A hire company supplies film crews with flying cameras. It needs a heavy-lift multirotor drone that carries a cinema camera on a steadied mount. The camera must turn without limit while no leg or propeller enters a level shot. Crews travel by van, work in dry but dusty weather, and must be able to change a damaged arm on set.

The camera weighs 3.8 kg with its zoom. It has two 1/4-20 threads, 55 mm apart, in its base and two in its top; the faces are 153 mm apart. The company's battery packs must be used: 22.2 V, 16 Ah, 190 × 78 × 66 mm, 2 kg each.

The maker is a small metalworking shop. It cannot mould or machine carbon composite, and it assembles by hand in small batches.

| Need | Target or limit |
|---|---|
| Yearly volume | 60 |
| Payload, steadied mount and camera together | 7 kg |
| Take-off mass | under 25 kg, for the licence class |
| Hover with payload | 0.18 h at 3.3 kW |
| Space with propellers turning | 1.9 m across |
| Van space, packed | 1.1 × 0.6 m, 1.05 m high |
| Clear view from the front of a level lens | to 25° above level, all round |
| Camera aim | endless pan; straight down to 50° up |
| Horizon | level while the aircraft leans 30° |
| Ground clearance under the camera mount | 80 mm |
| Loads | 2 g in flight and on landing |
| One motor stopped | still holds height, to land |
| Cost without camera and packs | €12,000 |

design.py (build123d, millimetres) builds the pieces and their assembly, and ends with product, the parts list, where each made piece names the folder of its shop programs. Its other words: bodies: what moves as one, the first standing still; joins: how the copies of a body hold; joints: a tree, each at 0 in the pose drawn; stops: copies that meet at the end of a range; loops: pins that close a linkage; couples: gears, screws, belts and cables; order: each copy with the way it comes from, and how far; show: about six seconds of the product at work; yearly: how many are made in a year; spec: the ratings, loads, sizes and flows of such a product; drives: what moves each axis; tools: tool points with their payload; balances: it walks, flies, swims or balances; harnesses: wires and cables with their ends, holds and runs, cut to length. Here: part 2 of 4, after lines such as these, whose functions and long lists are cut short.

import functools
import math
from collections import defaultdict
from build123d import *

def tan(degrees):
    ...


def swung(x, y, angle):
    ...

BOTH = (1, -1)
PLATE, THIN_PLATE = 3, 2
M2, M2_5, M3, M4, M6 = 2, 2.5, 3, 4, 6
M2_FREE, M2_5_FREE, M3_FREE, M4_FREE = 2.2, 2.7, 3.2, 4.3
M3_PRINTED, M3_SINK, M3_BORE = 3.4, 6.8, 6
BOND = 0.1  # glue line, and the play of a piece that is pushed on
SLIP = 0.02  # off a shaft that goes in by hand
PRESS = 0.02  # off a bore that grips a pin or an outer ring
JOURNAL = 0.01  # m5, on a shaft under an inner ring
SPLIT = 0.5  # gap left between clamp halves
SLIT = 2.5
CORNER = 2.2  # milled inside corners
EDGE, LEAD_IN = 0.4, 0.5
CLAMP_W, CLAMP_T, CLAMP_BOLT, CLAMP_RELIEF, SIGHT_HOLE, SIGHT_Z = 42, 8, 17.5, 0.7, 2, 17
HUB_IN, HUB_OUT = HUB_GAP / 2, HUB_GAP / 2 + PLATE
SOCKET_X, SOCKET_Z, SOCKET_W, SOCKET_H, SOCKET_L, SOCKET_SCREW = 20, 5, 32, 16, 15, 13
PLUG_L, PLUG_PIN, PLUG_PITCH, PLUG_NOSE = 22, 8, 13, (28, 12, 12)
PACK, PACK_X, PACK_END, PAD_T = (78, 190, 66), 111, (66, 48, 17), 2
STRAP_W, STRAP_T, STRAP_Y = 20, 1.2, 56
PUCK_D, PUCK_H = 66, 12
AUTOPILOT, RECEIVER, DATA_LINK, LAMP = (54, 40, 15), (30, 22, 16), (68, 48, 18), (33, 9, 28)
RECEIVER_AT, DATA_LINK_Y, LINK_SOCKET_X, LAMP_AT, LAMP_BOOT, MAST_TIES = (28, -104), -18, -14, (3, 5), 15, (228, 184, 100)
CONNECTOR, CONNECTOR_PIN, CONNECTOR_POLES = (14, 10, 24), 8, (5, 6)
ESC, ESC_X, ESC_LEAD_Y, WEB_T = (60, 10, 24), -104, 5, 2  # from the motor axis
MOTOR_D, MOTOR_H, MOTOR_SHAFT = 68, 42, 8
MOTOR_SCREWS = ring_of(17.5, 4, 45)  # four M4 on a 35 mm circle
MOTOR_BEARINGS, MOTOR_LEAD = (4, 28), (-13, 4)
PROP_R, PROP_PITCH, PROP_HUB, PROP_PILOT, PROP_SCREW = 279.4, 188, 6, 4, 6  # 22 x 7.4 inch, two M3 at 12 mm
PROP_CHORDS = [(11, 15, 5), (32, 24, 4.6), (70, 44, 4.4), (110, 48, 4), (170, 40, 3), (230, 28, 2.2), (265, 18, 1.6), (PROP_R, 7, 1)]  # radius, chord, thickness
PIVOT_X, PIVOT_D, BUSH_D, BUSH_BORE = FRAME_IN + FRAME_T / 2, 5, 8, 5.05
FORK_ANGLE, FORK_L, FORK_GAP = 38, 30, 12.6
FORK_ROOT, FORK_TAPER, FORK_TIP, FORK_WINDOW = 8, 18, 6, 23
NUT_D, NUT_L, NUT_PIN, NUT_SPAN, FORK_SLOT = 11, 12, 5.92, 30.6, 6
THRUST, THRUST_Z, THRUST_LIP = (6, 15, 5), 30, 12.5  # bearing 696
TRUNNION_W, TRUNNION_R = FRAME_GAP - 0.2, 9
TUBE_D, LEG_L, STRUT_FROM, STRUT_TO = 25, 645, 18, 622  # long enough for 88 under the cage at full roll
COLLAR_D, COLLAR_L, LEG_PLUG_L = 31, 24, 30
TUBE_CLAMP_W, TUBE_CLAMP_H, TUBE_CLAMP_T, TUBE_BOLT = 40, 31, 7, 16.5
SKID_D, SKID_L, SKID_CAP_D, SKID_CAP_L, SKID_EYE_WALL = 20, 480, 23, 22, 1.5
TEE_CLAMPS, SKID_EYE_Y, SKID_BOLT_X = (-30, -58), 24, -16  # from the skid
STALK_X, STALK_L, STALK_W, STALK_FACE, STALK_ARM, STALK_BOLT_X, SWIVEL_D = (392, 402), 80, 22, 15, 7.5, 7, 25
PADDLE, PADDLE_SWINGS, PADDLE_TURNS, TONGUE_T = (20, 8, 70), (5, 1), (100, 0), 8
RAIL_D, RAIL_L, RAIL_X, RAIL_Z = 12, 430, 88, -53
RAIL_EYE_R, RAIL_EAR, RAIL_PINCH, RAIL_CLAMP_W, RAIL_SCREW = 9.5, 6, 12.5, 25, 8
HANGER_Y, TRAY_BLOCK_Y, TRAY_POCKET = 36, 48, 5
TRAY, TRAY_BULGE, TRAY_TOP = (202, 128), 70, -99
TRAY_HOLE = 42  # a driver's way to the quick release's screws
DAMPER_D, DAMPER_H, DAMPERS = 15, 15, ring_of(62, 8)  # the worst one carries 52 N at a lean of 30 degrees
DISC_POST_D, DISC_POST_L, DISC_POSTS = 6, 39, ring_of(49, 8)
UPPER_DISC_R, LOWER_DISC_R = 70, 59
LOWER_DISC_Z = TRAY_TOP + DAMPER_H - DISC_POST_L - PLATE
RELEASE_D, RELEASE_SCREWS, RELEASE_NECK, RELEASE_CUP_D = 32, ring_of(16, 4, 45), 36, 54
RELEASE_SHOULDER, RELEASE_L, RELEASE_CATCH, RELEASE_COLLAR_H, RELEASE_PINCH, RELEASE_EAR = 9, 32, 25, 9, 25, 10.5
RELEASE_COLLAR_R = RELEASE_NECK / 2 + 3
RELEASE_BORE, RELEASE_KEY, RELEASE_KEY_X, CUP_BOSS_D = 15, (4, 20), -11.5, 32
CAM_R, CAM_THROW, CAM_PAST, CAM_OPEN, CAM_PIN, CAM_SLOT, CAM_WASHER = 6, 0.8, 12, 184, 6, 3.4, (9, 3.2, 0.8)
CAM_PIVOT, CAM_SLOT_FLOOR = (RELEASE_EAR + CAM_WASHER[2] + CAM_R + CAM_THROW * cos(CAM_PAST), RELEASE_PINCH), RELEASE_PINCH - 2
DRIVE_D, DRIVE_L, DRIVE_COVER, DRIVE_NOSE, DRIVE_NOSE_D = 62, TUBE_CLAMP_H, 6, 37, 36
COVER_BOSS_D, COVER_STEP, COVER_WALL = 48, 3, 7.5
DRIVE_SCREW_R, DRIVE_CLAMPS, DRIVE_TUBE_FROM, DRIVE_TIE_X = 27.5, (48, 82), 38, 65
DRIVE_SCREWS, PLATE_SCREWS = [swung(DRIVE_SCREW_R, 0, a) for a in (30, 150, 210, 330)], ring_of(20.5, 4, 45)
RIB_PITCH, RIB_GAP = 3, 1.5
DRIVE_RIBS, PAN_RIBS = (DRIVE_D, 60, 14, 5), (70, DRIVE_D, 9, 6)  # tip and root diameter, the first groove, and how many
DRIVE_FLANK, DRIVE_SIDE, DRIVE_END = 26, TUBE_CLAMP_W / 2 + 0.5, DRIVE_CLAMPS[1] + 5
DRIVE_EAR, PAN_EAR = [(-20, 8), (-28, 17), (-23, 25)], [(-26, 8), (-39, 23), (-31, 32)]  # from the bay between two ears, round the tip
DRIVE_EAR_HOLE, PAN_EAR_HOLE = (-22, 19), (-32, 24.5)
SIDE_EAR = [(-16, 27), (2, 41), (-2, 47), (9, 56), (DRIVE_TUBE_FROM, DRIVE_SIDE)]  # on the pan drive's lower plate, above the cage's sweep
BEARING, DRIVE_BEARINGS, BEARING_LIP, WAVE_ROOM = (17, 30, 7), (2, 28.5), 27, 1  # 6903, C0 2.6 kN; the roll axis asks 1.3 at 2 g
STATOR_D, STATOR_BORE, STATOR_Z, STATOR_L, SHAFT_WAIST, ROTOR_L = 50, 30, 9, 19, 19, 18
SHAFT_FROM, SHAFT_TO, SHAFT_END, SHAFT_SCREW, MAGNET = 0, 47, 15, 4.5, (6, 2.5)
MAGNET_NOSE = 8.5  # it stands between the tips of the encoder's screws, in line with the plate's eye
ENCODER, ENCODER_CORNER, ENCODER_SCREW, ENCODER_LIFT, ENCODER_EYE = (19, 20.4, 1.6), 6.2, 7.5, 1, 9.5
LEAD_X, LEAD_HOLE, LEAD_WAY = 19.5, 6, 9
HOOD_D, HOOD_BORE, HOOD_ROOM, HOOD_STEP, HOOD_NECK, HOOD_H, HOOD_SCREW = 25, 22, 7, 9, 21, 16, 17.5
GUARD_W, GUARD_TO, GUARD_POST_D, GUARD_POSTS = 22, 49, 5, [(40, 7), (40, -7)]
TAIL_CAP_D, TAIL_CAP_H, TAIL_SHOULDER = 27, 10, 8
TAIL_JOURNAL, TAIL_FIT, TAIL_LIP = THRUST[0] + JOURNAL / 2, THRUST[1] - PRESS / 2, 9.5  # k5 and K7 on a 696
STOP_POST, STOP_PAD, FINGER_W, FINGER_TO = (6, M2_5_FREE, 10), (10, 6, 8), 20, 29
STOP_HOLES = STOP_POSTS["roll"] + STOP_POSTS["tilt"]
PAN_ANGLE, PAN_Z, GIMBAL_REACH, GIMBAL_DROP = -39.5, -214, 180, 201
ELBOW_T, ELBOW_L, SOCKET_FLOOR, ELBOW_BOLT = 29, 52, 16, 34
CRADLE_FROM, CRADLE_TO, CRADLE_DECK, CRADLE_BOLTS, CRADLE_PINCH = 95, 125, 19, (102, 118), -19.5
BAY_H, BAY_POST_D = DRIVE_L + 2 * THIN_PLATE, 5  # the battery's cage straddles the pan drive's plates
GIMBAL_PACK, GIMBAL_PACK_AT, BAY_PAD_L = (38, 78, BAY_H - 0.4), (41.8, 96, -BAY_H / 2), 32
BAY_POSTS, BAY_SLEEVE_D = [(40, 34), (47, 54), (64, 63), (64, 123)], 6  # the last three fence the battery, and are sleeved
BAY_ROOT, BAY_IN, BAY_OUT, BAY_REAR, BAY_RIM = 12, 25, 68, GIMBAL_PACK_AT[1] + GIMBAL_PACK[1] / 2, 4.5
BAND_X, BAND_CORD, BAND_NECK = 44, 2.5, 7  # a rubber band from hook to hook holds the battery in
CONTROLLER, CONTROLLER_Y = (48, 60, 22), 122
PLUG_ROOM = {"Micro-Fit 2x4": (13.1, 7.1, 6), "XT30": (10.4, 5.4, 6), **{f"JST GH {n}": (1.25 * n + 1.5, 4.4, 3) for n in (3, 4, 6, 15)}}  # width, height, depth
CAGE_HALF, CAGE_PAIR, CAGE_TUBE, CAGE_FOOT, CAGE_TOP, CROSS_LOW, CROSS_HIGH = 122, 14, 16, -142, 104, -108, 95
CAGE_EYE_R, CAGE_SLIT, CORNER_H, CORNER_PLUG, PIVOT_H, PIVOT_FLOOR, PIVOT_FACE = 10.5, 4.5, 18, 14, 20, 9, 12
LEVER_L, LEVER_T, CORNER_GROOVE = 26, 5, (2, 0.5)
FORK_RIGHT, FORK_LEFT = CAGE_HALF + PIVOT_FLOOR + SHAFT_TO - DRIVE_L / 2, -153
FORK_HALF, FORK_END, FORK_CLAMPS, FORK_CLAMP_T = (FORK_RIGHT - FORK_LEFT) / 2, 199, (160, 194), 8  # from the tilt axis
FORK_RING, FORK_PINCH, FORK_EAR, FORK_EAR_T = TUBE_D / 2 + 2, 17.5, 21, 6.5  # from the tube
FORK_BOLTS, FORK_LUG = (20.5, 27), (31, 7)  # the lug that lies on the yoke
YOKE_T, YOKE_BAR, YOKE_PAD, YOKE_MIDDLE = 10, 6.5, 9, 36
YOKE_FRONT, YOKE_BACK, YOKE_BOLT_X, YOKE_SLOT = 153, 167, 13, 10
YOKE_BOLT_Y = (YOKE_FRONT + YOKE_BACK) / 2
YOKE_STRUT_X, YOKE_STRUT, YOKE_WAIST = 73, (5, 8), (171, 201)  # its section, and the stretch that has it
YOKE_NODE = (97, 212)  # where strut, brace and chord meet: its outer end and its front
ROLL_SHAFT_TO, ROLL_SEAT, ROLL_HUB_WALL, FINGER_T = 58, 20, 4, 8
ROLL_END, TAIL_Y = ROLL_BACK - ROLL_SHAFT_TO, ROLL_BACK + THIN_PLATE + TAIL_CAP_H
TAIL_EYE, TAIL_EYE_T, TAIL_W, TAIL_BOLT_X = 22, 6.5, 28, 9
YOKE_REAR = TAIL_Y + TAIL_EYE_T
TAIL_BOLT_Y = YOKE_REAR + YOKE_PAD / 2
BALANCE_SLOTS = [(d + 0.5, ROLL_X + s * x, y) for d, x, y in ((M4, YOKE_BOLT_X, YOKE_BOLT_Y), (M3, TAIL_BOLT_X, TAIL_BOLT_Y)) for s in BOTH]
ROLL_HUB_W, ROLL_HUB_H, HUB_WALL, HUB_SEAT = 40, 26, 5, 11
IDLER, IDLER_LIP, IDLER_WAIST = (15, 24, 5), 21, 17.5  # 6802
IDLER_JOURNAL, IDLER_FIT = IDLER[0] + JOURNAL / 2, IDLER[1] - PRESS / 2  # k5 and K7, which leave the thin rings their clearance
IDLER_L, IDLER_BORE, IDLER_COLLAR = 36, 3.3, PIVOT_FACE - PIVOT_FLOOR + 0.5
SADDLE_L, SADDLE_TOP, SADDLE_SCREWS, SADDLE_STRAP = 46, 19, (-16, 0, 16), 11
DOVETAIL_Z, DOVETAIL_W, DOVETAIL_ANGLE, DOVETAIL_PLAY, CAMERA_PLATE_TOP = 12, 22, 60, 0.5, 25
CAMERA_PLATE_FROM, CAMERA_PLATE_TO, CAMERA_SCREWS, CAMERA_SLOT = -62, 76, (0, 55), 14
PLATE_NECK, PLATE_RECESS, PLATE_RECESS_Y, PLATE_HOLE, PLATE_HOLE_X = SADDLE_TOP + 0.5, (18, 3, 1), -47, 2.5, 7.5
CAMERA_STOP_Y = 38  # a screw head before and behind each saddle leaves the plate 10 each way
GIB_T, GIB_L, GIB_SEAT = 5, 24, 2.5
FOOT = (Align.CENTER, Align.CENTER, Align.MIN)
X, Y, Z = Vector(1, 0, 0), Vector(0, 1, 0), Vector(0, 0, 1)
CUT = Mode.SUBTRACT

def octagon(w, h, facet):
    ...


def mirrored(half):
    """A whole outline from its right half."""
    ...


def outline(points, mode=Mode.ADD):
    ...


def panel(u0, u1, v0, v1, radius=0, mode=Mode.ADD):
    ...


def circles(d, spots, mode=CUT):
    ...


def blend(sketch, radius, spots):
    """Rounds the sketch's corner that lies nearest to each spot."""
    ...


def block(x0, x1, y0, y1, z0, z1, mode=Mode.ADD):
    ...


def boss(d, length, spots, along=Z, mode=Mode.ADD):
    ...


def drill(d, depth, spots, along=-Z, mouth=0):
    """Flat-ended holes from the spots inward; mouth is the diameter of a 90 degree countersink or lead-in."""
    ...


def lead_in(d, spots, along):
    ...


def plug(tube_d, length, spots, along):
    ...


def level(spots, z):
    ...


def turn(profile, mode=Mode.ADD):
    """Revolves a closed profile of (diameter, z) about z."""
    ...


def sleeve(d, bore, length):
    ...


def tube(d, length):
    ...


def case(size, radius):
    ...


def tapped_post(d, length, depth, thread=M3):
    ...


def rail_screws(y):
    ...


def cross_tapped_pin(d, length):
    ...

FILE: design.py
def make_trunnion():
    """A plug for the strut at one end, a slotted fork for the nut at the other; the fork holds 61 N m in a 2 g landing."""
    with BuildPart() as part:
        with BuildSketch(Plane.XZ) as shape:
            Circle(TRUNNION_R)
            panel(0, STRUT_FROM, -TRUNNION_R, TRUNNION_R)
            panel(STRUT_FROM - 3, STRUT_FROM, -TUBE_D / 2, TUBE_D / 2)
            with Locations(Rot(0, 0, 180 + FORK_ANGLE)):
                half = [(0, TRUNNION_R), (FORK_TAPER, TRUNNION_R), (FORK_L, FORK_TIP)]
                outline(half + [(r, -w) for r, w in reversed(half)])
                with Locations((FORK_L, 0)):
                    SlotCenterToCenter(2 * (FORK_L - PIVOT_X) + 1, FORK_SLOT, mode=CUT)
            blend(shape, CORNER, [(STRUT_FROM - 3, s * TRUNNION_R) for s in BOTH] + [(TRUNNION_R * tan(FORK_ANGLE / 2), -TRUNNION_R)])
        extrude(amount=TRUNNION_W / 2, both=True)
        with Locations(Rot(0, 180 - FORK_ANGLE, 0)):
            block(FORK_ROOT, FORK_L + 1, -FORK_GAP / 2, FORK_GAP / 2, -TRUNNION_R - 1, TRUNNION_R + 1, CUT)
        plug(TUBE_D, LEG_PLUG_L, [(STRUT_FROM, 0, 0)], X)
        drill(BUSH_D, TRUNNION_W, [(0, -TRUNNION_W / 2, 0)], Y, BUSH_D + 0.6)
        for s in BOTH:
            drill(M3, 9.5, [(STRUT_FROM + COLLAR_L / 2, s * TUBE_D / 2, 0)], -s * Y)
    return part.part


def make_pivot_bush():
    with BuildPart() as part:
        Cylinder((BUSH_D + 0.03) / 2, TRUNNION_W, align=FOOT)
        chamfer(part.edges().filter_by(GeomType.CIRCLE), EDGE)
        drill(BUSH_BORE, TRUNNION_W, [(0, 0, TRUNNION_W)])
    return part.part


def make_leg_collar():
    with BuildPart() as part:
        Cylinder(COLLAR_D / 2, COLLAR_L, align=FOOT)
        chamfer(part.edges().filter_by(GeomType.CIRCLE), 0.8)
        drill(TUBE_D + BOND, COLLAR_L, [(0, 0, COLLAR_L)], mouth=TUBE_D + 1)
        drill(M3_FREE, COLLAR_D, [(0, -COLLAR_D / 2, COLLAR_L / 2)], Y)
    return part.part


def make_leg_strut():
    with BuildPart() as part:
        add(tube(TUBE_D, STRUT_TO - STRUT_FROM))
        drill(M3_FREE, TUBE_D, [(0, -TUBE_D / 2, COLLAR_L / 2)], Y)
    return part.part


def make_tube_clamp():
    with BuildPart() as part:
        with BuildSketch(Plane.YZ):
            Rectangle(TUBE_CLAMP_W, TUBE_CLAMP_H)
            Circle(TUBE_D / 2, mode=CUT)
            panel(0, TUBE_CLAMP_W, -SLIT / 2, SLIT / 2, mode=CUT)
        extrude(amount=TUBE_CLAMP_T / 2, both=True)
        for s in BOTH:
            lead_in(TUBE_D, [(s * TUBE_CLAMP_T / 2, 0, 0)], -s * X)
        drill(M3_FREE, TUBE_CLAMP_H, [(0, s * TUBE_BOLT, TUBE_CLAMP_H / 2) for s in BOTH])
    return part.part


TEE_BOLTS = [(x, s * TUBE_BOLT) for x in TEE_CLAMPS for s in BOTH] + [(SKID_BOLT_X, s * SKID_EYE_Y) for s in BOTH]


def make_tee_plate():
    side, wing = TUBE_CLAMP_W / 2 + 1, SKID_EYE_Y + 5
    half = [(TEE_CLAMPS[1] - 5, side), (TEE_CLAMPS[0], side), (SKID_BOLT_X - 5, wing), (SKID_BOLT_X + 5, wing)]
    with BuildPart() as part:
        with BuildSketch() as shape:
            outline(half + [(x, -y) for x, y in reversed(half)])
            fillet(shape.vertices(), 3)
            panel(TEE_CLAMPS[1] + 6, TEE_CLAMPS[0] - 6, -11, 11, 4, CUT)
            circles(M3_FREE, TEE_BOLTS)
        extrude(amount=THIN_PLATE)
    return part.part


def make_skid_eye():
    """A slit ring; the bolt through both tee plates draws it shut."""
    with BuildPart() as part:
        with BuildSketch(Plane.XZ) as shape:
            Circle(SKID_D / 2 + SKID_EYE_WALL)
            half = [(SKID_BOLT_X - 5, TUBE_CLAMP_H / 2), (SKID_BOLT_X + 5, TUBE_CLAMP_H / 2), (0, SKID_D / 2)]
            outline(half + [(x, -z) for x, z in reversed(half)])
            blend(shape, 4, [(-3, s * 12) for s in BOTH])
            Circle(SKID_D / 2, mode=CUT)
            panel(SKID_BOLT_X - 6, 0, -SLIT / 2, SLIT / 2, mode=CUT)
        extrude(amount=CLAMP_T / 2, both=True)
        lead_in(SKID_D, [(0, -CLAMP_T / 2, 0)], Y)
        drill(M3_FREE, TUBE_CLAMP_H, [(SKID_BOLT_X, 0, TUBE_CLAMP_H / 2)])
    return part.part


STALK_BOLTS = [(s * STALK_BOLT_X, t * TUBE_BOLT) for s in BOTH for t in BOTH]


def make_antenna_stalk():
    """Two of these close round the strut, and pinch the antenna's tongue between their discs."""
    face, arm = STALK_FACE, STALK_ARM
    with BuildPart() as part:
        with BuildSketch(Plane.XZ.offset(SPLIT)):
            RectangleRounded(STALK_W, TUBE_CLAMP_W + 2, 5)
        extrude(amount=face - SPLIT)
        with BuildSketch(Plane.XZ.offset(TONGUE_T / 2)):
            outline(mirrored([(7, -STALK_L), (7, -28), (STALK_W / 2 - 2, -19)]))
            circles(SWIVEL_D, [(0, -STALK_L)], Mode.ADD)
        extrude(amount=arm - TONGUE_T / 2)
        with BuildSketch(Plane.XZ.offset(arm)):
            with Locations((0, -46)), GridLocations(1, 13, 1, 3):
                RectangleRounded(9, 11, 1)
            with Locations((0, -STALK_L)), PolarLocations(8.5, 6):
                Circle(2.5)
        extrude(amount=-1.5, mode=CUT)
        with BuildSketch(Plane.XZ.offset(face)):
            RectangleRounded(STALK_W - 8, 24, 2)
        extrude(amount=-1, mode=CUT)
        drill(TUBE_D, STALK_W, [(-STALK_W / 2, 0, 0)], X)
        drill(M3_PRINTED, face, [(x, -face, z) for x, z in STALK_BOLTS + [(0, -STALK_L)]], Y)
    return part.part


# ---------------------------------------------------------------- rails, isolator and quick release

def rail_clamp(height):
    """A slit eye at the origin, on a foot that stands height below it."""
    with BuildPart() as part:
        with BuildSketch(Plane.XZ) as shape:
            Circle(RAIL_EYE_R)
            panel(-RAIL_CLAMP_W / 2, RAIL_CLAMP_W / 2, -height, -2)
            panel(-RAIL_EAR, RAIL_EAR, 0, RAIL_PINCH + 4)
            blend(shape, CORNER, [(s * x, z) for s in BOTH for x, z in ((RAIL_EYE_R, -2), (RAIL_EAR, 8))])
            Circle(RAIL_D / 2, mode=CUT)
            panel(-SLIT / 2, SLIT / 2, 0, RAIL_PINCH + 5, mode=CUT)
        extrude(amount=CLAMP_T / 2, both=True)
        for s in BOTH:
            lead_in(RAIL_D, [(0, s * CLAMP_T / 2, 0)], -s * Y)
        drill(M3, 8, [(s * RAIL_SCREW, 0, -height) for s in BOTH], Z)
        drill(M3_FREE, RAIL_EAR, [(RAIL_EAR, 0, RAIL_PINCH)], -X)
        drill(M3, RAIL_EAR, [(-RAIL_EAR, 0, RAIL_PINCH)], X)
    return part.part


def make_rail_hanger():
    return rail_clamp(-HUB_OUT - RAIL_Z)


def make_tray_block():
    height = RAIL_Z - TRAY_TOP
    with BuildPart() as part:
        add(rail_clamp(height))
        with BuildSketch(Plane.XZ.offset(CLAMP_T / 2)):
            panel(-9.5, 9.5, 10 - height, -11, CORNER)
        extrude(amount=-TRAY_POCKET, mode=CUT)
    return part.part


def make_gimbal_tray():
    with BuildPart() as part:
        with BuildSketch() as shape:
            Rectangle(*TRAY)
            Circle(TRAY_BULGE)
            fillet(shape.vertices(), 4)
            circles(TRAY_HOLE, [(0, 0)])
            circles(DISC_POST_D + 5, DISC_POSTS)
            circles(M3_FREE, DAMPERS + rail_screws(TRAY_BLOCK_Y))
        extrude(amount=PLATE)
    return part.part


def make_upper_disc():
    with BuildPart() as part:
        with BuildSketch():
            Circle(UPPER_DISC_R)
            circles(72, [(0, 0)])
            circles(M3_FREE, DAMPERS + DISC_POSTS)
        extrude(amount=PLATE)
    return part.part


def make_lower_disc():
    with BuildPart() as part:
        with BuildSketch():
            Circle(LOWER_DISC_R)
            circles(M3_FREE, DISC_POSTS + RELEASE_SCREWS)
        extrude(amount=PLATE)
    return part.part


def make_disc_post():
    return tapped_post(DISC_POST_D, DISC_POST_L, 8)


def make_release_spigot():
    """Hangs from z = 0. The cup's key enters its end and takes the pan torque; the safety screw then finds its cross hole."""
    d = RELEASE_D - 2 * SLIP
    with BuildPart() as part:
        turn([(RELEASE_BORE, 0), (52, 0), (52, -4), (41, -4), (41, -RELEASE_SHOULDER), (d, -RELEASE_SHOULDER), (d, 1 - RELEASE_L),
              (d - 2, -RELEASE_L), (RELEASE_BORE, -RELEASE_L)])
        drill(M3, 7, level(RELEASE_SCREWS, 0))
        drill(RELEASE_KEY[0] + BOND, 8, [(RELEASE_KEY_X, 0, -RELEASE_L)], Z)
        drill(M4_FREE, RELEASE_D / 2, [(RELEASE_D / 2, 0, -RELEASE_CATCH)], -X)
    return part.part


CUP_TOP = LOWER_DISC_Z - RELEASE_SHOULDER - PAN_Z - SHAFT_TO
CUP_CATCH = CUP_TOP + RELEASE_SHOULDER - RELEASE_CATCH


def make_release_cup():
    """Sits on the pan shaft's end at z = 0; the collar closes its slotted neck."""
    neck, under = CUP_TOP - RELEASE_COLLAR_H - 1, DRIVE_NOSE + 1 - SHAFT_TO
    with BuildPart() as part:
        turn([(0, 0), (SHAFT_END, 0), (SHAFT_END, EDGE - HUB_SEAT), (SHAFT_END + 2 * EDGE, -HUB_SEAT), (BEARING_LIP - 3, -HUB_SEAT),
              (BEARING_LIP - 3, under), (CUP_BOSS_D, under), (CUP_BOSS_D, -2), (RELEASE_CUP_D - 2, -2), (RELEASE_CUP_D, -1),
              (RELEASE_CUP_D, neck - 1), (RELEASE_CUP_D - 2, neck), (RELEASE_NECK, neck), (RELEASE_NECK, CUP_TOP), (RELEASE_D + 1, CUP_TOP),
              (RELEASE_D, CUP_TOP - 0.5),
              (RELEASE_D, HUB_WALL), (0, HUB_WALL)])
        with Locations((0, 0, neck + 1)), PolarLocations(RELEASE_D / 2, 4):
            Box(8, SLIT, RELEASE_COLLAR_H, align=FOOT, mode=CUT)
        drill(M3_FREE, HUB_WALL, [(0, s * SHAFT_SCREW, HUB_WALL) for s in BOTH])
        drill(RELEASE_KEY[0] - PRESS, HUB_WALL + HUB_SEAT, [(RELEASE_KEY_X, 0, HUB_WALL)])
        drill(M4, RELEASE_CUP_D / 2, [(RELEASE_CUP_D / 2, 0, CUP_CATCH)], -X)
    return part.part


def make_release_collar():
    with BuildPart() as part:
        with BuildSketch() as shape:
            Circle(RELEASE_COLLAR_R)
            panel(-RELEASE_EAR, RELEASE_EAR, 0, RELEASE_PINCH + 4.5, 1)
            blend(shape, CORNER, [(s * RELEASE_EAR, RELEASE_NECK / 2) for s in BOTH])
            Circle(RELEASE_NECK / 2, mode=CUT)
            panel(-SLIT / 2, SLIT / 2, 0, RELEASE_PINCH + 5, mode=CUT)
        extrude(amount=RELEASE_COLLAR_H / 2, both=True)
        drill(M3_FREE, 2 * RELEASE_EAR, [(RELEASE_EAR, RELEASE_PINCH, 0)], -X)
    return part.part


def make_release_lever():
    """A forked cam that swings level. It draws the collar's screw by 1.6 mm, and shuts past centre with its heel on the collar."""
    x, y = CAM_PIVOT
    dx, dy = swung(CAM_THROW, 0, 180 - CAM_PAST)
    heel = RELEASE_COLLAR_R
    arm = [(x - 2, y), (heel + 2, 9), (heel, 2), (heel, -2), (heel + 2, -6), (heel + 1, -17), (heel + 4, -18), (heel + 7, -2), (heel + 6, 11), (x + 4, y)]
    with BuildPart() as part:
        with BuildSketch() as shape:
            outline(arm)
            blend(shape, 1.2, arm[5:7])
            blend(shape, 5, arm[1:5] + arm[7:9])
            circles(2 * CAM_R, [(x + dx, y + dy)], Mode.ADD)
            blend(shape, CORNER, [(x + 1, y - CAM_R)])
            circles(CAM_PIN, [CAM_PIVOT])
        extrude(amount=RELEASE_COLLAR_H / 2, both=True)
        block(0, 2 * x, CAM_SLOT_FLOOR, y + 2 * CAM_R, -CAM_SLOT / 2, CAM_SLOT / 2, CUT)
    return part.part


def make_cam_pin():
    return cross_tapped_pin(CAM_PIN, RELEASE_COLLAR_H)


def make_clamp_lever():
    with BuildPart() as part:
        with BuildSketch() as shape:
            Circle(5)
            outline([(0, -3.5), (LEVER_L - 9, -2.5), (LEVER_L, 2), (LEVER_L - 1.5, 5), (LEVER_L - 10, 2), (0, 3.5)])
            blend(shape, 6, [(4, 3), (4, -3), (LEVER_L - 9, -2.5), (LEVER_L - 10, 2)])
            blend(shape, 1.2, [(LEVER_L, 2), (LEVER_L - 1.5, 5)])
            Circle(M3 / 2, mode=CUT)
        extrude(amount=LEVER_T)
    return part.part


# ---------------------------------------------------------------- gimbal drives

def ribbed_housing(tip, root, first, count):
    seat, shoulder = DRIVE_BEARINGS[1], STATOR_Z + STATOR_L
    with BuildPart() as part:
        turn([(STATOR_D + 1, DRIVE_COVER), (DRIVE_D, DRIVE_COVER), (DRIVE_D, DRIVE_L - EDGE), (DRIVE_D - 2 * EDGE, DRIVE_L),
              (DRIVE_NOSE_D, DRIVE_L), (DRIVE_NOSE_D, DRIVE_NOSE),
              (BEARING_LIP, DRIVE_NOSE), (BEARING_LIP, seat + BEARING[2]), (BEARING[1], seat + BEARING[2]), (BEARING[1], seat + EDGE),
              (BEARING[1] + 2 * EDGE, seat),
              (STATOR_D - 3, seat), (STATOR_D - 3, shoulder), (STATOR_D, shoulder), (STATOR_D, DRIVE_COVER + 0.5)])
        if tip > DRIVE_D:
            low, high = first + RIB_GAP - RIB_PITCH, first + count * RIB_PITCH
            turn([(DRIVE_D, low), (tip, low), (tip, high), (DRIVE_D, high)])
        for k in range(count):
            z = first + k * RIB_PITCH
            turn([(root, z), (tip, z), (tip, z + RIB_GAP), (root, z + RIB_GAP)], CUT)
        drill(M2_5, 9, level(DRIVE_SCREWS, DRIVE_L))
        drill(M2_5, 9, level(DRIVE_SCREWS, DRIVE_COVER), Z)
    return part.part


def make_drive_housing():
    """The drum of the roll and tilt drives."""
    with BuildPart() as part:
        add(ribbed_housing(*DRIVE_RIBS))
        drill(M2_5, 10.5, level(STOP_HOLES, DRIVE_L))
    return part.part


def make_pan_housing():
    return ribbed_housing(*PAN_RIBS)


def make_drive_cover():
    """Its boss holds the back plate off the drum."""
    seat, top, pilot = DRIVE_BEARINGS[0] - WAVE_ROOM, COVER_WALL, STATOR_D - 2 * SLIP
    with BuildPart() as part:
        turn([(BEARING_LIP, 0), (COVER_BOSS_D, 0), (COVER_BOSS_D, COVER_STEP), (DRIVE_D - 2 * EDGE, COVER_STEP), (DRIVE_D, COVER_STEP + EDGE),
              (DRIVE_D, DRIVE_COVER), (pilot, DRIVE_COVER), (pilot, top - EDGE), (pilot - 2 * EDGE, top),
              (BEARING[1] + 2 * EDGE, top), (BEARING[1], top - EDGE), (BEARING[1], seat), (BEARING_LIP, seat)])
        drill(M2_5_FREE, top, level(DRIVE_SCREWS, 0), Z)
        drill(M3, top, level(PLATE_SCREWS, 0), Z)
        drill(M2, top, [(0, s * HOOD_SCREW, 0) for s in BOTH], Z)
        drill(LEAD_HOLE, top, [(LEAD_X, 0, 0)], Z)
    return part.part


def gimbal_shaft(end_d, to):
    back, high = DRIVE_BEARINGS
    d, end, low = BEARING[0] + JOURNAL, end_d - SLIP, back + BEARING[2]
    with BuildPart() as part:
        turn([(0, SHAFT_FROM), (MAGNET_NOSE, SHAFT_FROM), (MAGNET_NOSE, back), (d - 2 * EDGE, back), (d, back + EDGE),
              (d, low), (SHAFT_WAIST, low), (SHAFT_WAIST, high), (d, high),
              (d, high + BEARING[2] - 0.3), (end, high + BEARING[2] + 0.5), (end, to - 0.6), (end - 1.2, to), (0, to)])
        drill(MAGNET[0] + BOND, MAGNET[1], [(0, 0, SHAFT_FROM)], Z)
        drill(M3, 10, [(0, s * SHAFT_SCREW, to) for s in BOTH])
    return part.part


def make_drive_shaft():
    return gimbal_shaft(SHAFT_END, SHAFT_TO)


def make_roll_shaft():
    """Longer and at full size, since the yoke bears on it with 600 N at 2 g."""
    return gimbal_shaft(BEARING[0], ROLL_SHAFT_TO)


def make_stop_post():
    return sleeve(*STOP_POST)


DRIVE_BOLTS = [(x, s * TUBE_BOLT) for x in DRIVE_CLAMPS for s in BOTH]


def eared_plate(ear, ear_hole):
    """Two ears stand out before the drum, with a bay between them; the tail reaches back over the tube clamps."""
    half = [*ear, (-10, DRIVE_FLANK), (16, DRIVE_FLANK), (DRIVE_TUBE_FROM, DRIVE_SIDE), (DRIVE_END, DRIVE_SIDE)]
    with BuildSketch() as shape:
        outline(half + [(x, -y) for x, y in reversed(half)])
        for radius, corners in ((4, [*half[1:3], half[-1]]), (12, [half[0], *half[3:-1]])):
            blend(shape, radius, [(x, s * y) for x, y in corners for s in BOTH])
        circles(M3_FREE, DRIVE_BOLTS + [(ear_hole[0], s * ear_hole[1]) for s in BOTH])
    return shape.sketch


def back_plate(blank):
    with BuildPart() as part:
        with BuildSketch():
            add(blank)
            circles(ENCODER_EYE, [(0, 0)])
            panel(LEAD_X - 5, LEAD_X + 13, -LEAD_WAY / 2, LEAD_WAY / 2, 4, CUT)
            circles(M3_FREE, PLATE_SCREWS)
            circles(M2_5_FREE, GUARD_POSTS)
            for s in BOTH:
                circles(M2, [(0, s * ENCODER_SCREW)])
                circles(M2_FREE, [(0, s * HOOD_SCREW)])
                panel(DRIVE_TIE_X - 9, DRIVE_TIE_X + 9, s * 3, s * 11, 3, CUT)  # the bar between these takes a cable tie
        extrude(amount=THIN_PLATE)
    return part.part


def front_plate(blank, holes):
    with BuildPart() as part:
        with BuildSketch():
            add(blank)
            circles(DRIVE_NOSE_D + 1, [(0, 0)])
            circles(M2_5_FREE, holes)
            panel(DRIVE_CLAMPS[0] + 7, DRIVE_CLAMPS[1] - 7, -10, 10, 5, CUT)
        extrude(amount=THIN_PLATE)
    return part.part


def make_drive_back_plate():
    return back_plate(eared_plate(DRIVE_EAR, DRIVE_EAR_HOLE))


def make_drive_front_plate():
    half = [swung(DRIVE_D / 2, 0, 68), (DRIVE_TUBE_FROM, DRIVE_SIDE), (DRIVE_END, DRIVE_SIDE)]
    with BuildSketch() as shape:
        Circle(DRIVE_D / 2)
        outline(half + [(x, -y) for x, y in reversed(half)])
        for radius, (x, y) in zip((12, 4), half[1:]):
            blend(shape, radius, [(x, s * y) for s in BOTH])
        circles(M3_FREE, DRIVE_BOLTS)
    return front_plate(shape.sketch, DRIVE_SCREWS + STOP_HOLES)


def make_pan_lower_plate():
    with BuildSketch() as shape:
        add(eared_plate(PAN_EAR, PAN_EAR_HOLE))
        outline([*SIDE_EAR, (0, 0)])
        blend(shape, 2, SIDE_EAR[:-1])
    return back_plate(shape.sketch)


def make_pan_upper_plate():
    return front_plate(eared_plate(PAN_EAR, PAN_EAR_HOLE), DRIVE_SCREWS)


def make_encoder_board():
    with BuildPart() as part:
        with BuildSketch():
            outline(octagon(*ENCODER[:2], ENCODER_CORNER))
            circles(M2_FREE, [(0, s * ENCODER_SCREW) for s in BOTH])
        extrude(amount=ENCODER[2])
    return part.part

def make_encoder_hood():
    """A stepped round cap, open toward the tube for the encoder's plug."""
    wall, waist = (HOOD_D - HOOD_BORE) / 2, HOOD_NECK - 2
    with BuildPart() as part:
        turn([(0, 0), (HOOD_D, 0), (HOOD_D, HOOD_STEP - 1), (HOOD_D - 2, HOOD_STEP), (HOOD_NECK, HOOD_STEP), (HOOD_NECK, HOOD_H - 4), (waist, HOOD_H - 4),
              (waist, HOOD_H - 2.5), (HOOD_NECK, HOOD_H - 2.5), (HOOD_NECK, HOOD_H), (0, HOOD_H)])
        with BuildSketch():
            SlotCenterToCenter(2 * HOOD_SCREW, 7, rotation=90)
        extrude(amount=THIN_PLATE)
        drill(HOOD_BORE, HOOD_ROOM, [(0, 0, 0)], Z)
        drill(waist - 2 * wall, HOOD_H - wall, [(0, 0, 0)], Z)
        block(0, HOOD_D, -LEAD_WAY / 2, LEAD_WAY / 2, 0, HOOD_ROOM, CUT)
        drill(2.4, THIN_PLATE, [(0, s * HOOD_SCREW, THIN_PLATE) for s in BOTH])
    return part.part


def make_tilt_guard():
    """A narrow plate that lies on the encoder's hood and its posts, over the leads."""
    with BuildPart() as part:
        with BuildSketch() as shape:
            Circle(GUARD_W / 2)
            panel(0, GUARD_TO, -GUARD_W / 2, GUARD_W / 2)
            blend(shape, 2, [(GUARD_TO, s * GUARD_W / 2) for s in BOTH])
            circles(M2_5_FREE, GUARD_POSTS)
        extrude(amount=THIN_PLATE)
    return part.part


def make_pan_guard():
    return make_tilt_guard()


def make_guard_post():
    return tapped_post(GUARD_POST_D, HOOD_H, 6.5, M2_5)


def make_tail_cap():
    """Covers the roll encoder; its journal carries the yoke's rear chord (450 N at 2 g)."""
    d, roof, end = TAIL_JOURNAL, TAIL_CAP_H - LEAD_IN, TAIL_CAP_H + THRUST[2]
    with BuildPart() as part:
        turn([(HOOD_BORE, 0), (COVER_BOSS_D, 0), (COVER_BOSS_D, PLATE), (TAIL_CAP_D, PLATE), (TAIL_CAP_D, roof - EDGE), (TAIL_CAP_D - 2 * EDGE, roof),
              (TAIL_SHOULDER, roof), (TAIL_SHOULDER, TAIL_CAP_H), (d, TAIL_CAP_H), (d, end - EDGE), (d - 2 * EDGE, end), (0, end),
              (0, HOOD_ROOM), (HOOD_BORE, HOOD_ROOM)])
        block(0, COVER_BOSS_D, -LEAD_WAY / 2, LEAD_WAY / 2, 0, HOOD_ROOM, CUT)
        drill(M3_FREE, PLATE, level(PLATE_SCREWS, PLATE))
    return part.part


# ---------------------------------------------------------------- gimbal frame

def elbow_tube(reach):
    with BuildPart() as part:
        add(tube(TUBE_D, reach - SOCKET_FLOOR - DRIVE_TUBE_FROM))
        drill(M3_FREE, TUBE_D, [(TUBE_D / 2, 0, reach - ELBOW_BOLT - DRIVE_TUBE_FROM)], -X)
    return part.part


def make_pan_boom():
    """Slides in the pan drive's clamps to set the pan balance."""
    return elbow_tube(GIMBAL_REACH)


def make_drop_tube():
    return elbow_tube(GIMBAL_DROP)


def make_boom_elbow():
    """Each tube is bonded in its socket and bolted through."""
    r = ELBOW_T / 2
    with BuildPart() as part:
        with BuildSketch(Plane.YZ) as shape:
            outline([(-ELBOW_L, r), (r, r), (r, -ELBOW_L), (-r, -ELBOW_L), (-r, -r), (-ELBOW_L, -r)])
            blend(shape, r, [(r, r)])
            blend(shape, 6.5, [(-r, -r)])
            Circle(r - 3.5, mode=CUT)
        extrude(amount=r, both=True)
        for way, across in ((Y, Z), (Z, Y)):
            drill(TUBE_D + BOND, ELBOW_L - SOCKET_FLOOR, [-ELBOW_L * way], way, TUBE_D + 2 * LEAD_IN)
            drill(M3_FREE, ELBOW_T, [r * across - ELBOW_BOLT * way], -across)
    return part.part


def make_gimbal_cradle():
    """Clamps on the pan boom, with a deck for the controller."""
    with BuildPart() as part:
        with BuildSketch(Plane.XZ.offset(-CRADLE_TO)):
            Circle(TUBE_D / 2 + 3)
            panel(-CONTROLLER[0] / 2, DRIVE_SIDE - 1, CRADLE_DECK - 3, CRADLE_DECK)
            panel(-8, 8, 0, CRADLE_DECK)
            panel(-5.5, 5.5, CRADLE_PINCH - 4.5, 0)
            Circle(TUBE_D / 2, mode=CUT)
            panel(-1, 1, CRADLE_PINCH - 5, 0, mode=CUT)
        extrude(amount=CRADLE_TO - CRADLE_FROM)
        drill(M3_PRINTED, 11, [(5.5, bolt, CRADLE_PINCH) for bolt in CRADLE_BOLTS], -X)
    return part.part


def bay_plate(front, thickness):
    """A plate of the battery's cage: its root takes two of the pan drive's bolts, and its rear edge has a hook for the band."""
    neck, throat = BAND_NECK / 2, BAY_REAR + BAND_CORD + 1
    hook = [(BAND_X + x, y) for x, y in mirrored([(neck, BAY_REAR), (neck, throat), (neck + 3, throat), (neck + 3, throat + 3)])]
    with BuildPart() as part:
        with BuildSketch() as shape:
            outline([*front, (BAY_OUT, BAY_POSTS[2][1] - 3), (BAY_OUT, BAY_REAR), *hook, (BAY_IN, BAY_REAR), (BAY_IN, DRIVE_END), (BAY_ROOT, DRIVE_END)])
            fillet([corner for corner in shape.vertices() if math.dist((corner.X, corner.Y), (BAND_X, throat)) > BAND_NECK + 2], 3.5)
            blend(shape, 1.2, hook)
            circles(M3_FREE, [(TUBE_BOLT, y) for y in DRIVE_CLAMPS])
            circles(M2_5_FREE, BAY_POSTS)
        extrude(amount=thickness)
    return part.part


def make_bay_floor():
    x, y = BAY_POSTS[0]
    return bay_plate([(BAY_ROOT, DRIVE_CLAMPS[0] - 6), (x, y - 7)], PLATE)


def make_bay_frame():
    """An open frame over the battery, with a finger out to the foremost post."""
    (x, y), (stop_x, stop_y), rim = *BAY_POSTS[:2], BAY_RIM
    with BuildPart() as part:
        add(bay_plate([(BAY_ROOT, y - rim), (x + rim, y - rim), (x + rim, y + rim), (DRIVE_SIDE + 1, y + rim), (DRIVE_SIDE + 1, stop_y - rim),
                       (stop_x + rim, stop_y - rim)], THIN_PLATE))
        with BuildSketch():
            panel(BAY_IN + 6, BAY_OUT - 2 * rim, stop_y + 7, BAY_REAR - 8, 5)
        extrude(amount=THIN_PLATE, mode=CUT)
    return part.part


def make_bay_pad():
    """Keeps the battery's pouch off the edges of the pan drive's plates."""
    return case((BAY_PAD_L, GIMBAL_PACK[2], PAD_T), 1)


def make_bay_post():
    return tapped_post(BAY_POST_D, BAY_H, 8.5, M2_5)


def make_roll_hub():
    """Bedded in retaining compound on the roll shaft, which ends at y = 0; the yoke is bolted under its tongue, and its finger meets the stops."""
    front, bolt = YOKE_FRONT - ROLL_END, YOKE_BOLT_Y - ROLL_END
    with BuildPart() as part:
        with BuildSketch() as shape:
            outline(mirrored([(ROLL_HUB_W / 2, front), (ROLL_HUB_W / 2, -2 * ROLL_HUB_WALL), (ROLL_HUB_H / 2, 0), (ROLL_HUB_H / 2, ROLL_SEAT)]))
            blend(shape, 8.5, [(s * ROLL_HUB_H / 2, 0) for s in BOTH])
        extrude(amount=ROLL_HUB_H / 2, both=True)
        block(-FINGER_W / 2, FINGER_W / 2, ROLL_SEAT - FINGER_T, ROLL_SEAT, 0, FINGER_TO)
        block(-ROLL_HUB_W, ROLL_HUB_W, front, -ROLL_HUB_WALL, -ROLL_HUB_H, YOKE_T / 2, CUT)
        drill(BEARING[0], ROLL_SEAT, [(0, ROLL_SEAT, 0)], -Y, BEARING[0] + 2 * EDGE)
        for s in BOTH:
            drill(M3_FREE, ROLL_HUB_WALL, [(s * SHAFT_SCREW, 0, 0)], -Y)
            drill(M4, ROLL_HUB_H / 2, [(s * YOKE_BOLT_X, bolt, ROLL_HUB_H / 2)])
    return part.part


def make_tail_block():
    """Holds the bearing behind the roll drive, from y = 0 on; the yoke's rear chord is bolted under its foot."""
    top = TAIL_EYE / 2
    with BuildPart() as part:
        with BuildSketch(Plane.XZ):
            outline(octagon(TAIL_W, TAIL_EYE, top - YOKE_T / 2))
        extrude(amount=-TAIL_EYE_T)
        block(-TAIL_W / 2, TAIL_W / 2, 0, TAIL_EYE_T + YOKE_PAD, YOKE_T / 2, top)
        drill(TAIL_FIT, THRUST[2], [(0, 0, 0)], Y, TAIL_FIT + 2 * EDGE)
        drill(TAIL_LIP, TAIL_EYE_T, [(0, 0, 0)], Y)
        drill(M3, top, [(s * TAIL_BOLT_X, TAIL_BOLT_Y - TAIL_Y, top) for s in BOTH])
    return part.part


def make_roll_yoke():
    """An open frame round the roll drive, with a forked brace out to each tube; its slots set the roll balance."""
    (x, y), (brace, corner), (strut_w, strut_h), pad = YOKE_NODE, FORK_CLAMPS, YOKE_STRUT, YOKE_PAD / 2
    inner, outer = YOKE_STRUT_X - strut_w / 2, YOKE_STRUT_X + strut_w / 2
    end, knee = FORK_HALF - FORK_RING - 2, FORK_HALF - FORK_BOLTS[1]
    diagonal = [(outer, y), (knee - 3, brace - pad), (end, brace - pad), (end, brace + pad), (knee - 2, brace + pad), (x, y - 13)]
    chord = [(x, y + 10), (knee - 8, corner + 8), (knee - 3, corner - pad), (end, corner - pad), (end, corner + pad), (x, y + 10 + YOKE_BAR)]
    with BuildPart() as part:
        with BuildSketch() as shape:
            outline(mirrored([(YOKE_MIDDLE, YOKE_FRONT), (outer, YOKE_BACK - YOKE_PAD), *diagonal, *chord, (YOKE_MIDDLE, YOKE_REAR + YOKE_PAD)]))
            outline(mirrored([(inner, YOKE_BACK), (inner, y + 22), (YOKE_MIDDLE, YOKE_REAR)]), CUT)
            fillet(shape.vertices(), 3.2)
            for width, *middle in BALANCE_SLOTS:
                with Locations(tuple(middle)):
                    SlotCenterToCenter(YOKE_SLOT, width, mode=CUT)
            circles(M3_FREE, [(s * (FORK_HALF - bolt), clamp) for s in BOTH for bolt in FORK_BOLTS for clamp in FORK_CLAMPS])
        extrude(amount=YOKE_T / 2, both=True)
        for s in BOTH:
            block(s * (inner - 1), s * (outer + 1), *YOKE_WAIST, -YOKE_T, YOKE_T / 2 - strut_h, CUT)
    return part.part


def fork_half():
    """Half a ring on the -x side of its tube, with an ear above and below."""
    with BuildSketch() as shape:
        Circle(FORK_RING)
        panel(-FORK_EAR_T, FORK_EAR_T, -FORK_EAR, FORK_EAR, 1)
        blend(shape, CORNER, [(-FORK_EAR_T, s * TUBE_D / 2) for s in BOTH])
        panel(-SPLIT / 2, TUBE_D, -TUBE_D, TUBE_D, mode=CUT)
    return shape.sketch


def make_fork_clamp():
    """The inner half of a split clamp; its lug is screwed down on the yoke."""
    (reach, thick), seat = FORK_LUG, YOKE_T / 2
    with BuildPart() as part:
        with BuildSketch(Plane.XZ) as shape:
            add(fork_half())
            outline([(-1, seat), (-reach, seat), (-reach, seat + thick), (-FORK_RING, seat + thick), (-FORK_EAR_T, FORK_PINCH - 2.5), (-1, FORK_PINCH - 2.5)])
            blend(shape, CORNER, [(-FORK_RING + 1, seat), (-FORK_EAR_T, FORK_PINCH - 2.5)])
            Circle(TUBE_D / 2, mode=CUT)
        extrude(amount=FORK_CLAMP_T / 2, both=True)
        drill(M3, FORK_RING, [(0, 0, s * FORK_PINCH) for s in BOTH], -X)
        drill(M3, thick, [(-bolt, 0, seat) for bolt in FORK_BOLTS], Z)
    return part.part


def make_fork_cap():
    with BuildPart() as part:
        with BuildSketch(Plane.XZ):
            add(fork_half())
            Circle(TUBE_D / 2, mode=CUT)
        extrude(amount=FORK_CLAMP_T / 2, both=True)
        drill(M3_FREE, FORK_EAR_T, [(0, 0, s * FORK_PINCH) for s in BOTH], -X)
    return part.part


def make_idler_housing():
    r = ELBOW_T / 2
    with BuildPart() as part:
        with BuildSketch(Plane.YZ):
            Circle(r + 1)
            panel(0, IDLER_L, -r - 1, r + 1)
            Circle(IDLER_LIP / 2, mode=CUT)
        extrude(amount=r, both=True)
        block(-r, 0, -ELBOW_T, SOCKET_FLOOR - 3, -ELBOW_T, ELBOW_T, CUT)
        drill(IDLER_FIT, IDLER[2], [(r, 0, 0)], -X, IDLER_FIT + 2 * EDGE)
        drill(TUBE_D + BOND, IDLER_L - SOCKET_FLOOR, [(0, IDLER_L, 0)], -Y, TUBE_D + 2 * LEAD_IN)
    return part.part


IDLER_SEAT = -FORK_LEFT - ELBOW_T / 2 - CAGE_HALF - PIVOT_FLOOR


def make_idler_pin():
    """Hollow for the cage sensor's wires."""
    d, spigot, collar, end = IDLER_JOURNAL, SHAFT_END - SLIP, IDLER_COLLAR, IDLER_SEAT + IDLER[2] + 1
    with BuildPart() as part:
        turn([(IDLER_BORE, 0), (spigot - 1.2, 0), (spigot, 0.6), (spigot, collar), (IDLER_WAIST, collar), (IDLER_WAIST, IDLER_SEAT), (d, IDLER_SEAT),
              (d, end - EDGE), (d - 2 * EDGE, end), (IDLER_BORE, end)])
        drill(M3, 8.5, [(0, s * SHAFT_SCREW, 0) for s in BOTH], Z)
    return part.part


# ---------------------------------------------------------------- camera cage

def twin_bores():
    """Two eyes with a slit between them: screws across the slit close both."""
    with BuildSketch() as room:
        circles(CAGE_TUBE, [(0, s * CAGE_PAIR) for s in BOTH], Mode.ADD)
        Rectangle(CAGE_SLIT, 2 * CAGE_PAIR)
    return room.sketch


def make_cage_corner():
    """A screw is driven home in the tapped inner wall and stands as a stud; the lever on it draws the outer wall in."""
    root = CAGE_EYE_R - CORNER_GROOVE[1]
    with BuildPart() as part:
        with BuildSketch():
            SlotCenterToCenter(2 * CAGE_PAIR, 2 * CAGE_EYE_R, rotation=90)
            panel(-CAGE_EYE_R, 0, -CAGE_PAIR - CAGE_EYE_R, CAGE_PAIR + CAGE_EYE_R)
            add(twin_bores(), mode=CUT)
        extrude(amount=CORNER_H / 2, both=True)
        with BuildSketch():  # the groove round the eyes
            SlotCenterToCenter(2 * CAGE_PAIR, 2 * CAGE_EYE_R, rotation=90)
            panel(-CAGE_EYE_R, 0, -CAGE_PAIR - CAGE_EYE_R, CAGE_PAIR + CAGE_EYE_R)
            SlotCenterToCenter(2 * CAGE_PAIR, 2 * root, rotation=90, mode=CUT)
            panel(-CAGE_EYE_R, 0, -CAGE_PAIR - root, CAGE_PAIR + root, mode=CUT)
        extrude(amount=CORNER_GROOVE[0] / 2, both=True, mode=CUT)
        lead_in(CAGE_TUBE, [(0, s * CAGE_PAIR, CORNER_H / 2) for s in BOTH], -Z)
        plug(CAGE_TUBE, CORNER_PLUG, [(-CAGE_EYE_R, s * CAGE_PAIR, 0) for s in BOTH], -X)
        drill(M3_FREE, CAGE_EYE_R, [(CAGE_EYE_R, 0, 0)], -X)
        drill(M3, CAGE_EYE_R, [(-CAGE_EYE_R, 0, 0)], X)
    return part.part


def make_cage_pivot():
    with BuildPart() as part:
        with BuildSketch():
            panel(-CAGE_EYE_R, PIVOT_FACE, -CAGE_PAIR - CAGE_EYE_R, CAGE_PAIR + CAGE_EYE_R, CAGE_EYE_R)
            add(twin_bores(), mode=CUT)
        extrude(amount=PIVOT_H / 2, both=True)
        lead_in(CAGE_TUBE, [(0, s * CAGE_PAIR, -PIVOT_H / 2) for s in BOTH], Z)
        drill(SHAFT_END, PIVOT_FACE - PIVOT_FLOOR, [(PIVOT_FACE, 0, 0)], -X, SHAFT_END + 2 * EDGE)
        drill(M3_FREE, PIVOT_FACE + CAGE_EYE_R, [(PIVOT_FACE, 0, s * SHAFT_SCREW) for s in BOTH], -X)
        drill(IDLER_BORE, PIVOT_FACE + CAGE_EYE_R, [(PIVOT_FACE, 0, 0)], -X)
    return part.part


def make_tilt_pivot():
    """The pivot block on the drive's side, with the finger that meets the stops."""
    root = CAGE_TUBE / 2 + 1
    with BuildPart() as part:
        add(make_cage_pivot())
        with BuildSketch() as shape:
            outline([(root, 10), (PIVOT_FACE, 10), (PIVOT_FACE, CAGE_PAIR), (PIVOT_FACE + 5, CAGE_PAIR + 5), (PIVOT_FACE + 5, FINGER_TO), (root, FINGER_TO),
                     (root - 5, CAGE_PAIR + CAGE_EYE_R), (1, CAGE_PAIR + CAGE_EYE_R), (root, CAGE_PAIR + 4)])
            blend(shape, 5.2, [(PIVOT_FACE, CAGE_PAIR), (root - 5, CAGE_PAIR + CAGE_EYE_R)])
        extrude(amount=FINGER_W / 2, both=True)
    return part.part


def saddle_half(height):
    side = CAGE_PAIR + CAGE_EYE_R
    with BuildPart() as part:
        with BuildSketch(Plane.YZ):
            outline(mirrored([(side, SPLIT / 2), (side, height - 5), (side - 5, height)]))
            circles(CAGE_TUBE, [(s * CAGE_PAIR, 0) for s in BOTH])
        extrude(amount=SADDLE_L / 2, both=True)
    return part.part


def dovetail_half(z, play=0):
    """Half the dovetail's width at the height z."""
    return DOVETAIL_W / 2 - play - (z - DOVETAIL_Z) / tan(DOVETAIL_ANGLE)


LOCK_Z, GIB_ROOM = (DOVETAIL_Z + SADDLE_TOP) / 2, GIB_T + DOVETAIL_PLAY
LOCK_X = dovetail_half(LOCK_Z, SLIP) + GIB_SEAT


def make_camera_saddle():
    """The lock screw pushes the gib, which wedges the plate under the far flank."""
    with BuildPart() as part:
        add(saddle_half(SADDLE_TOP))
        with BuildSketch(Plane.XZ):
            with Locations((GIB_ROOM / 2, 0)):
                outline(mirrored([(dovetail_half(z, -GIB_ROOM / 2), z) for z in (DOVETAIL_Z, SADDLE_TOP)]))
        extrude(amount=SADDLE_L, both=True, mode=CUT)
        drill(M3, 8, [(x, 0, SPLIT / 2) for x in SADDLE_SCREWS], Z)
        drill(M3, SADDLE_L / 2, [(SADDLE_L / 2, 0, LOCK_Z)], -X)
    return part.part


def gib_section():
    flank = [(dovetail_half(z, SLIP), z) for z in (DOVETAIL_Z, SADDLE_TOP)]
    return flank + [(x + GIB_T, z) for x, z in reversed(flank)]


def make_dovetail_gib():
    """Lies flat on the plate's flank; the lock screw's tip bears square in its pocket, and keeps it there."""
    with BuildPart() as part:
        with BuildSketch(Plane.XZ):
            outline(gib_section())
        extrude(amount=GIB_L / 2, both=True)
        drill(M3_FREE, GIB_T, [(LOCK_X, 0, LOCK_Z)], X)
    return part.part


def make_saddle_strap():
    with BuildPart() as part:
        add(saddle_half(SADDLE_STRAP))
        drill(M3_FREE, SADDLE_STRAP, [(x, 0, SADDLE_STRAP) for x in SADDLE_SCREWS])
    return part.part


def camera_plate_section():
    return mirrored([(dovetail_half(DOVETAIL_Z + 1, SLIP), DOVETAIL_Z), (dovetail_half(DOVETAIL_Z + 1, SLIP), DOVETAIL_Z + 1),
                     (dovetail_half(PLATE_NECK, SLIP), PLATE_NECK), (DOVETAIL_W / 2, PLATE_NECK), (DOVETAIL_W / 2, CAMERA_PLATE_TOP)])


def make_camera_plate():
    with BuildPart() as part:
        with BuildSketch(Plane.XZ.offset(-CAMERA_PLATE_TO)):
            outline(camera_plate_section())
        extrude(amount=CAMERA_PLATE_TO - CAMERA_PLATE_FROM)
        for width, top in ((10.2, SADDLE_TOP), (6.6, CAMERA_PLATE_TOP)):
            with BuildSketch(), Locations(*[(0, y) for y in CAMERA_SCREWS]):
                SlotCenterToCenter(CAMERA_SLOT, width, rotation=90)
            extrude(amount=top, mode=CUT)
        drill(M4, 9, [(0, s * CAMERA_STOP_Y, DOVETAIL_Z) for s in BOTH], Z)
        with BuildSketch(Plane.YZ.offset(DOVETAIL_W / 2)), Locations((PLATE_RECESS_Y, CAMERA_PLATE_TOP - 2.75)):
            SlotOverall(*PLATE_RECESS[:2])
        extrude(amount=-PLATE_RECESS[2], mode=CUT)
        drill(PLATE_HOLE, 5, [(s * PLATE_HOLE_X, CAMERA_PLATE_FROM, CAMERA_PLATE_TOP - 2.75) for s in BOTH], Y)
    return part.part


# ---------------------------------------------------------------- bought units

def make_motor_stator():
    with BuildPart() as part:
        turn([(13, 0), (56, 0), (MOTOR_D - 2, 5), (MOTOR_D - 2, 11.3), (MOTOR_D - 6, 11.3), (MOTOR_D - 6, 8), (22, 8), (22, 33), (13, 33)])
        with BuildSketch(Plane.XY.offset(14)):  # eighteen wound teeth
            Circle(18)
            with PolarLocations(23, 18):
                Rectangle(12.6, 5.6)
            Circle(10, mode=CUT)
        extrude(amount=15)
        drill(16, 5, [(0, 0, z) for z in MOTOR_BEARINGS], Z)
        drill(M4, 7, level(MOTOR_SCREWS, 0), Z)
    return part.part


def make_motor_bell():
    with BuildPart() as part:
        shaft = MOTOR_SHAFT - 0.06
        turn([(0, 2.9), (11, 2.9), (11, 3.9), (shaft, 3.9), (shaft, 33.1), (11, 33.1), (11, 35), (MOTOR_D - 5, 35), (MOTOR_D - 5, 12),
              (MOTOR_D, 12), (MOTOR_D, 31), (MOTOR_D - 1.5, 31),
              (MOTOR_D - 2, 37), (MOTOR_D - 8, 40), (30, MOTOR_H - 0.5), (30, MOTOR_H), (PROP_PILOT, MOTOR_H), (PROP_PILOT, MOTOR_H + 8),
              (0, MOTOR_H + 8)])
        with Locations((0, 0, 14)), PolarLocations(31, 24):  # magnets
            Box(2, 6, 15, align=FOOT)
        drill(M3, 6, [(0, s * PROP_SCREW, MOTOR_H) for s in BOTH])
    return part.part


def make_propeller_ccw():
    with BuildPart() as part:
        for r, chord, thickness in PROP_CHORDS:
            twist = math.degrees(math.atan(PROP_PITCH / (2 * math.pi * r))) * min(1, (r - PROP_CHORDS[0][0]) / 65)
            with BuildSketch(Plane.YZ.offset(r)), Locations((0, PROP_HUB / 2)):
                Ellipse(chord / 2, thickness / 2, rotation=twist if r > MOTOR_D / 2 else twist / 2)
        blade = loft()
        add(blade.rotate(Axis.Z, 180))
        Cylinder(15, PROP_HUB, align=FOOT)
        drill(PROP_PILOT + BOND, PROP_HUB, [(0, 0, PROP_HUB)])
        drill(M3_FREE, PROP_HUB, [(0, s * PROP_SCREW, PROP_HUB) for s in BOTH])
    return part.part


def make_propeller_cw():
    with BuildPart() as part:
        add(make_propeller_ccw())
        mirror(about=Plane.XZ, mode=Mode.REPLACE)
    return part.part


def arm_connector(male):
    with BuildPart() as part:
        block(0, CONNECTOR[0], -CONNECTOR[1] / 2, CONNECTOR[1] / 2, -CONNECTOR[2] / 2, CONNECTOR[2] / 2)
        for d, spots in (*((pole, [(0, 0, s * CONNECTOR_PIN)]) for pole, s in zip(CONNECTOR_POLES, BOTH)), (1.2, [(0, 0, z) for z in (-2.5, 0, 2.5)])):
            if male:
                boss(d, 8, spots, -X)
            else:
                drill(d, 9, spots, X)
    return part.part


def make_speed_controller():
    with BuildPart() as part:
        block(-ESC[0] / 2, ESC[0] / 2, 0, ESC[1], -ESC[2] / 2, ESC[2] / 2)
        chamfer(part.edges().filter_by(Axis.X), 0.8)
    return part.part


def make_flight_pack():
    length, h = PACK[1:]
    with BuildPart() as part:
        Box(*PACK, align=FOOT)
        fillet(part.edges(), 3)
        for s in BOTH:  # the shrink wrap is open at both ends
            with BuildSketch(Plane.XZ.offset(s * length / 2)), Locations((0, h / 2)):
                RectangleRounded(*PACK_END)
            extrude(amount=1.5, both=True, mode=CUT)
    return part.part


def make_gimbal_pack():
    w, length, h = GIMBAL_PACK
    with BuildPart() as part:
        Box(*GIMBAL_PACK, align=FOOT)
        fillet(part.edges(), 2)
        with Locations(*[(s * w / 2, 0, k * h / 4) for s in BOTH for k in (1, 2, 3)]):  # seams between the four cells
            Box(1, length, 0.8, mode=CUT)
    return part.part


def strap(w, h, shoulder):
    with BuildSketch() as load:
        panel(-w / 2, w / 2, 0, h)
        blend(load, shoulder, [(s * w / 2, h) for s in BOTH])
    with BuildPart() as part:
        with BuildSketch(Plane.XZ):
            add(load.sketch)
            offset(amount=STRAP_T)
            add(load.sketch, mode=CUT)
        extrude(amount=STRAP_W / 2, both=True)
    return part.part


def make_gimbal_band():
    with BuildPart() as part:
        with BuildSketch(Plane.XZ, mode=Mode.PRIVATE) as loop:
            panel(-(BAND_NECK + BAND_CORD) / 2, (BAND_NECK + BAND_CORD) / 2, -PLATE - BAND_CORD / 2, BAY_H + THIN_PLATE + BAND_CORD / 2, 2)
        with BuildSketch(Plane.XY.offset(BAY_H / 2)):
            circles(BAND_CORD, [((BAND_NECK + BAND_CORD) / 2, 0)], Mode.ADD)
        sweep(path=loop.sketch.wire())
    return part.part


def plug_nose(play=0):
    """Square at plus and pointed at minus, so that it enters one way only."""
    with BuildSketch() as nose:
        Rectangle(PLUG_NOSE[0] + play, PLUG_NOSE[1] + play)
        chamfer(nose.vertices().group_by(Axis.X)[-1], 3.5)
    return nose.sketch


def make_pack_socket():
    """The aircraft's half: its pins stand sunk in a keyed well."""
    with BuildPart() as part:
        add(case((SOCKET_W, SOCKET_H, SOCKET_L), 2))
        add(case((SOCKET_W - 12, 2 * SOCKET_SCREW + 7, 6), 2))
        extrude(plug_nose(0.3), PLUG_NOSE[2], mode=CUT)
        boss(PLUG_PIN, PLUG_NOSE[2] - 2, [(s * PLUG_PITCH / 2, 0, PLUG_NOSE[2]) for s in BOTH], -Z)
        drill(M3, 6, [(0, s * SOCKET_SCREW, 0) for s in BOTH], Z)
    return part.part


def make_pack_plug():
    """The pack's live half: its female contacts lie deep in an insulating nose."""
    with BuildPart() as part:
        add(case((SOCKET_W, SOCKET_H, PLUG_L), 2))
        extrude(plug_nose(), -PLUG_NOSE[2])
        drill(PLUG_PIN, PLUG_NOSE[2], [(s * PLUG_PITCH / 2, 0, -PLUG_NOSE[2]) for s in BOTH], Z, PLUG_PIN + 2 * LEAD_IN)
    return part.part


def make_grommet(hole, bore, lip, wall):
    with BuildPart() as part:
        turn([(bore, -1.2), (lip, -1.2), (lip, 0), (hole, 0), (hole, wall), (lip, wall), (lip, wall + 1.2), (bore, wall + 1.2)])
    return part.part


def make_satellite_puck():
    with BuildPart() as part:
        turn([(0, 0), (PUCK_D - 3, 0), (PUCK_D, 1.5), (PUCK_D, 5), (PUCK_D - 10, PUCK_H - 2), (PUCK_D - 30, PUCK_H), (0, PUCK_H)])
    return part.part


def make_status_lamp():
    w, t, h = LAMP
    with BuildPart() as part:
        add(case((w, h, t), 3))
        chamfer(part.edges().group_by(Axis.Z)[-1], 0.8)
        drill(12, 1, [(0, 0, t)])
        boss(7, 2, [(0, 0, t - 1)])
        drill(2, 1, [(-11, 0, t)])
        block(w / 2, w / 2 + LAMP_BOOT, -7, 6, 0, 6)
    return part.part


def finned_case(size):
    with BuildPart() as part:
        add(case(size, 3))
        with Locations((0, 0, size[2])), GridLocations(5, 1, int(size[0] / 5) - 1, 1):
            Box(2, size[1] - 8, 2, mode=CUT)
    return part.part


def socket_mouth(plug, x, y, z):
    w, h, depth = PLUG_ROOM[plug]
    block(x - w / 2, x + w / 2, y - depth, y + depth, z - h / 2, z + h / 2, CUT)
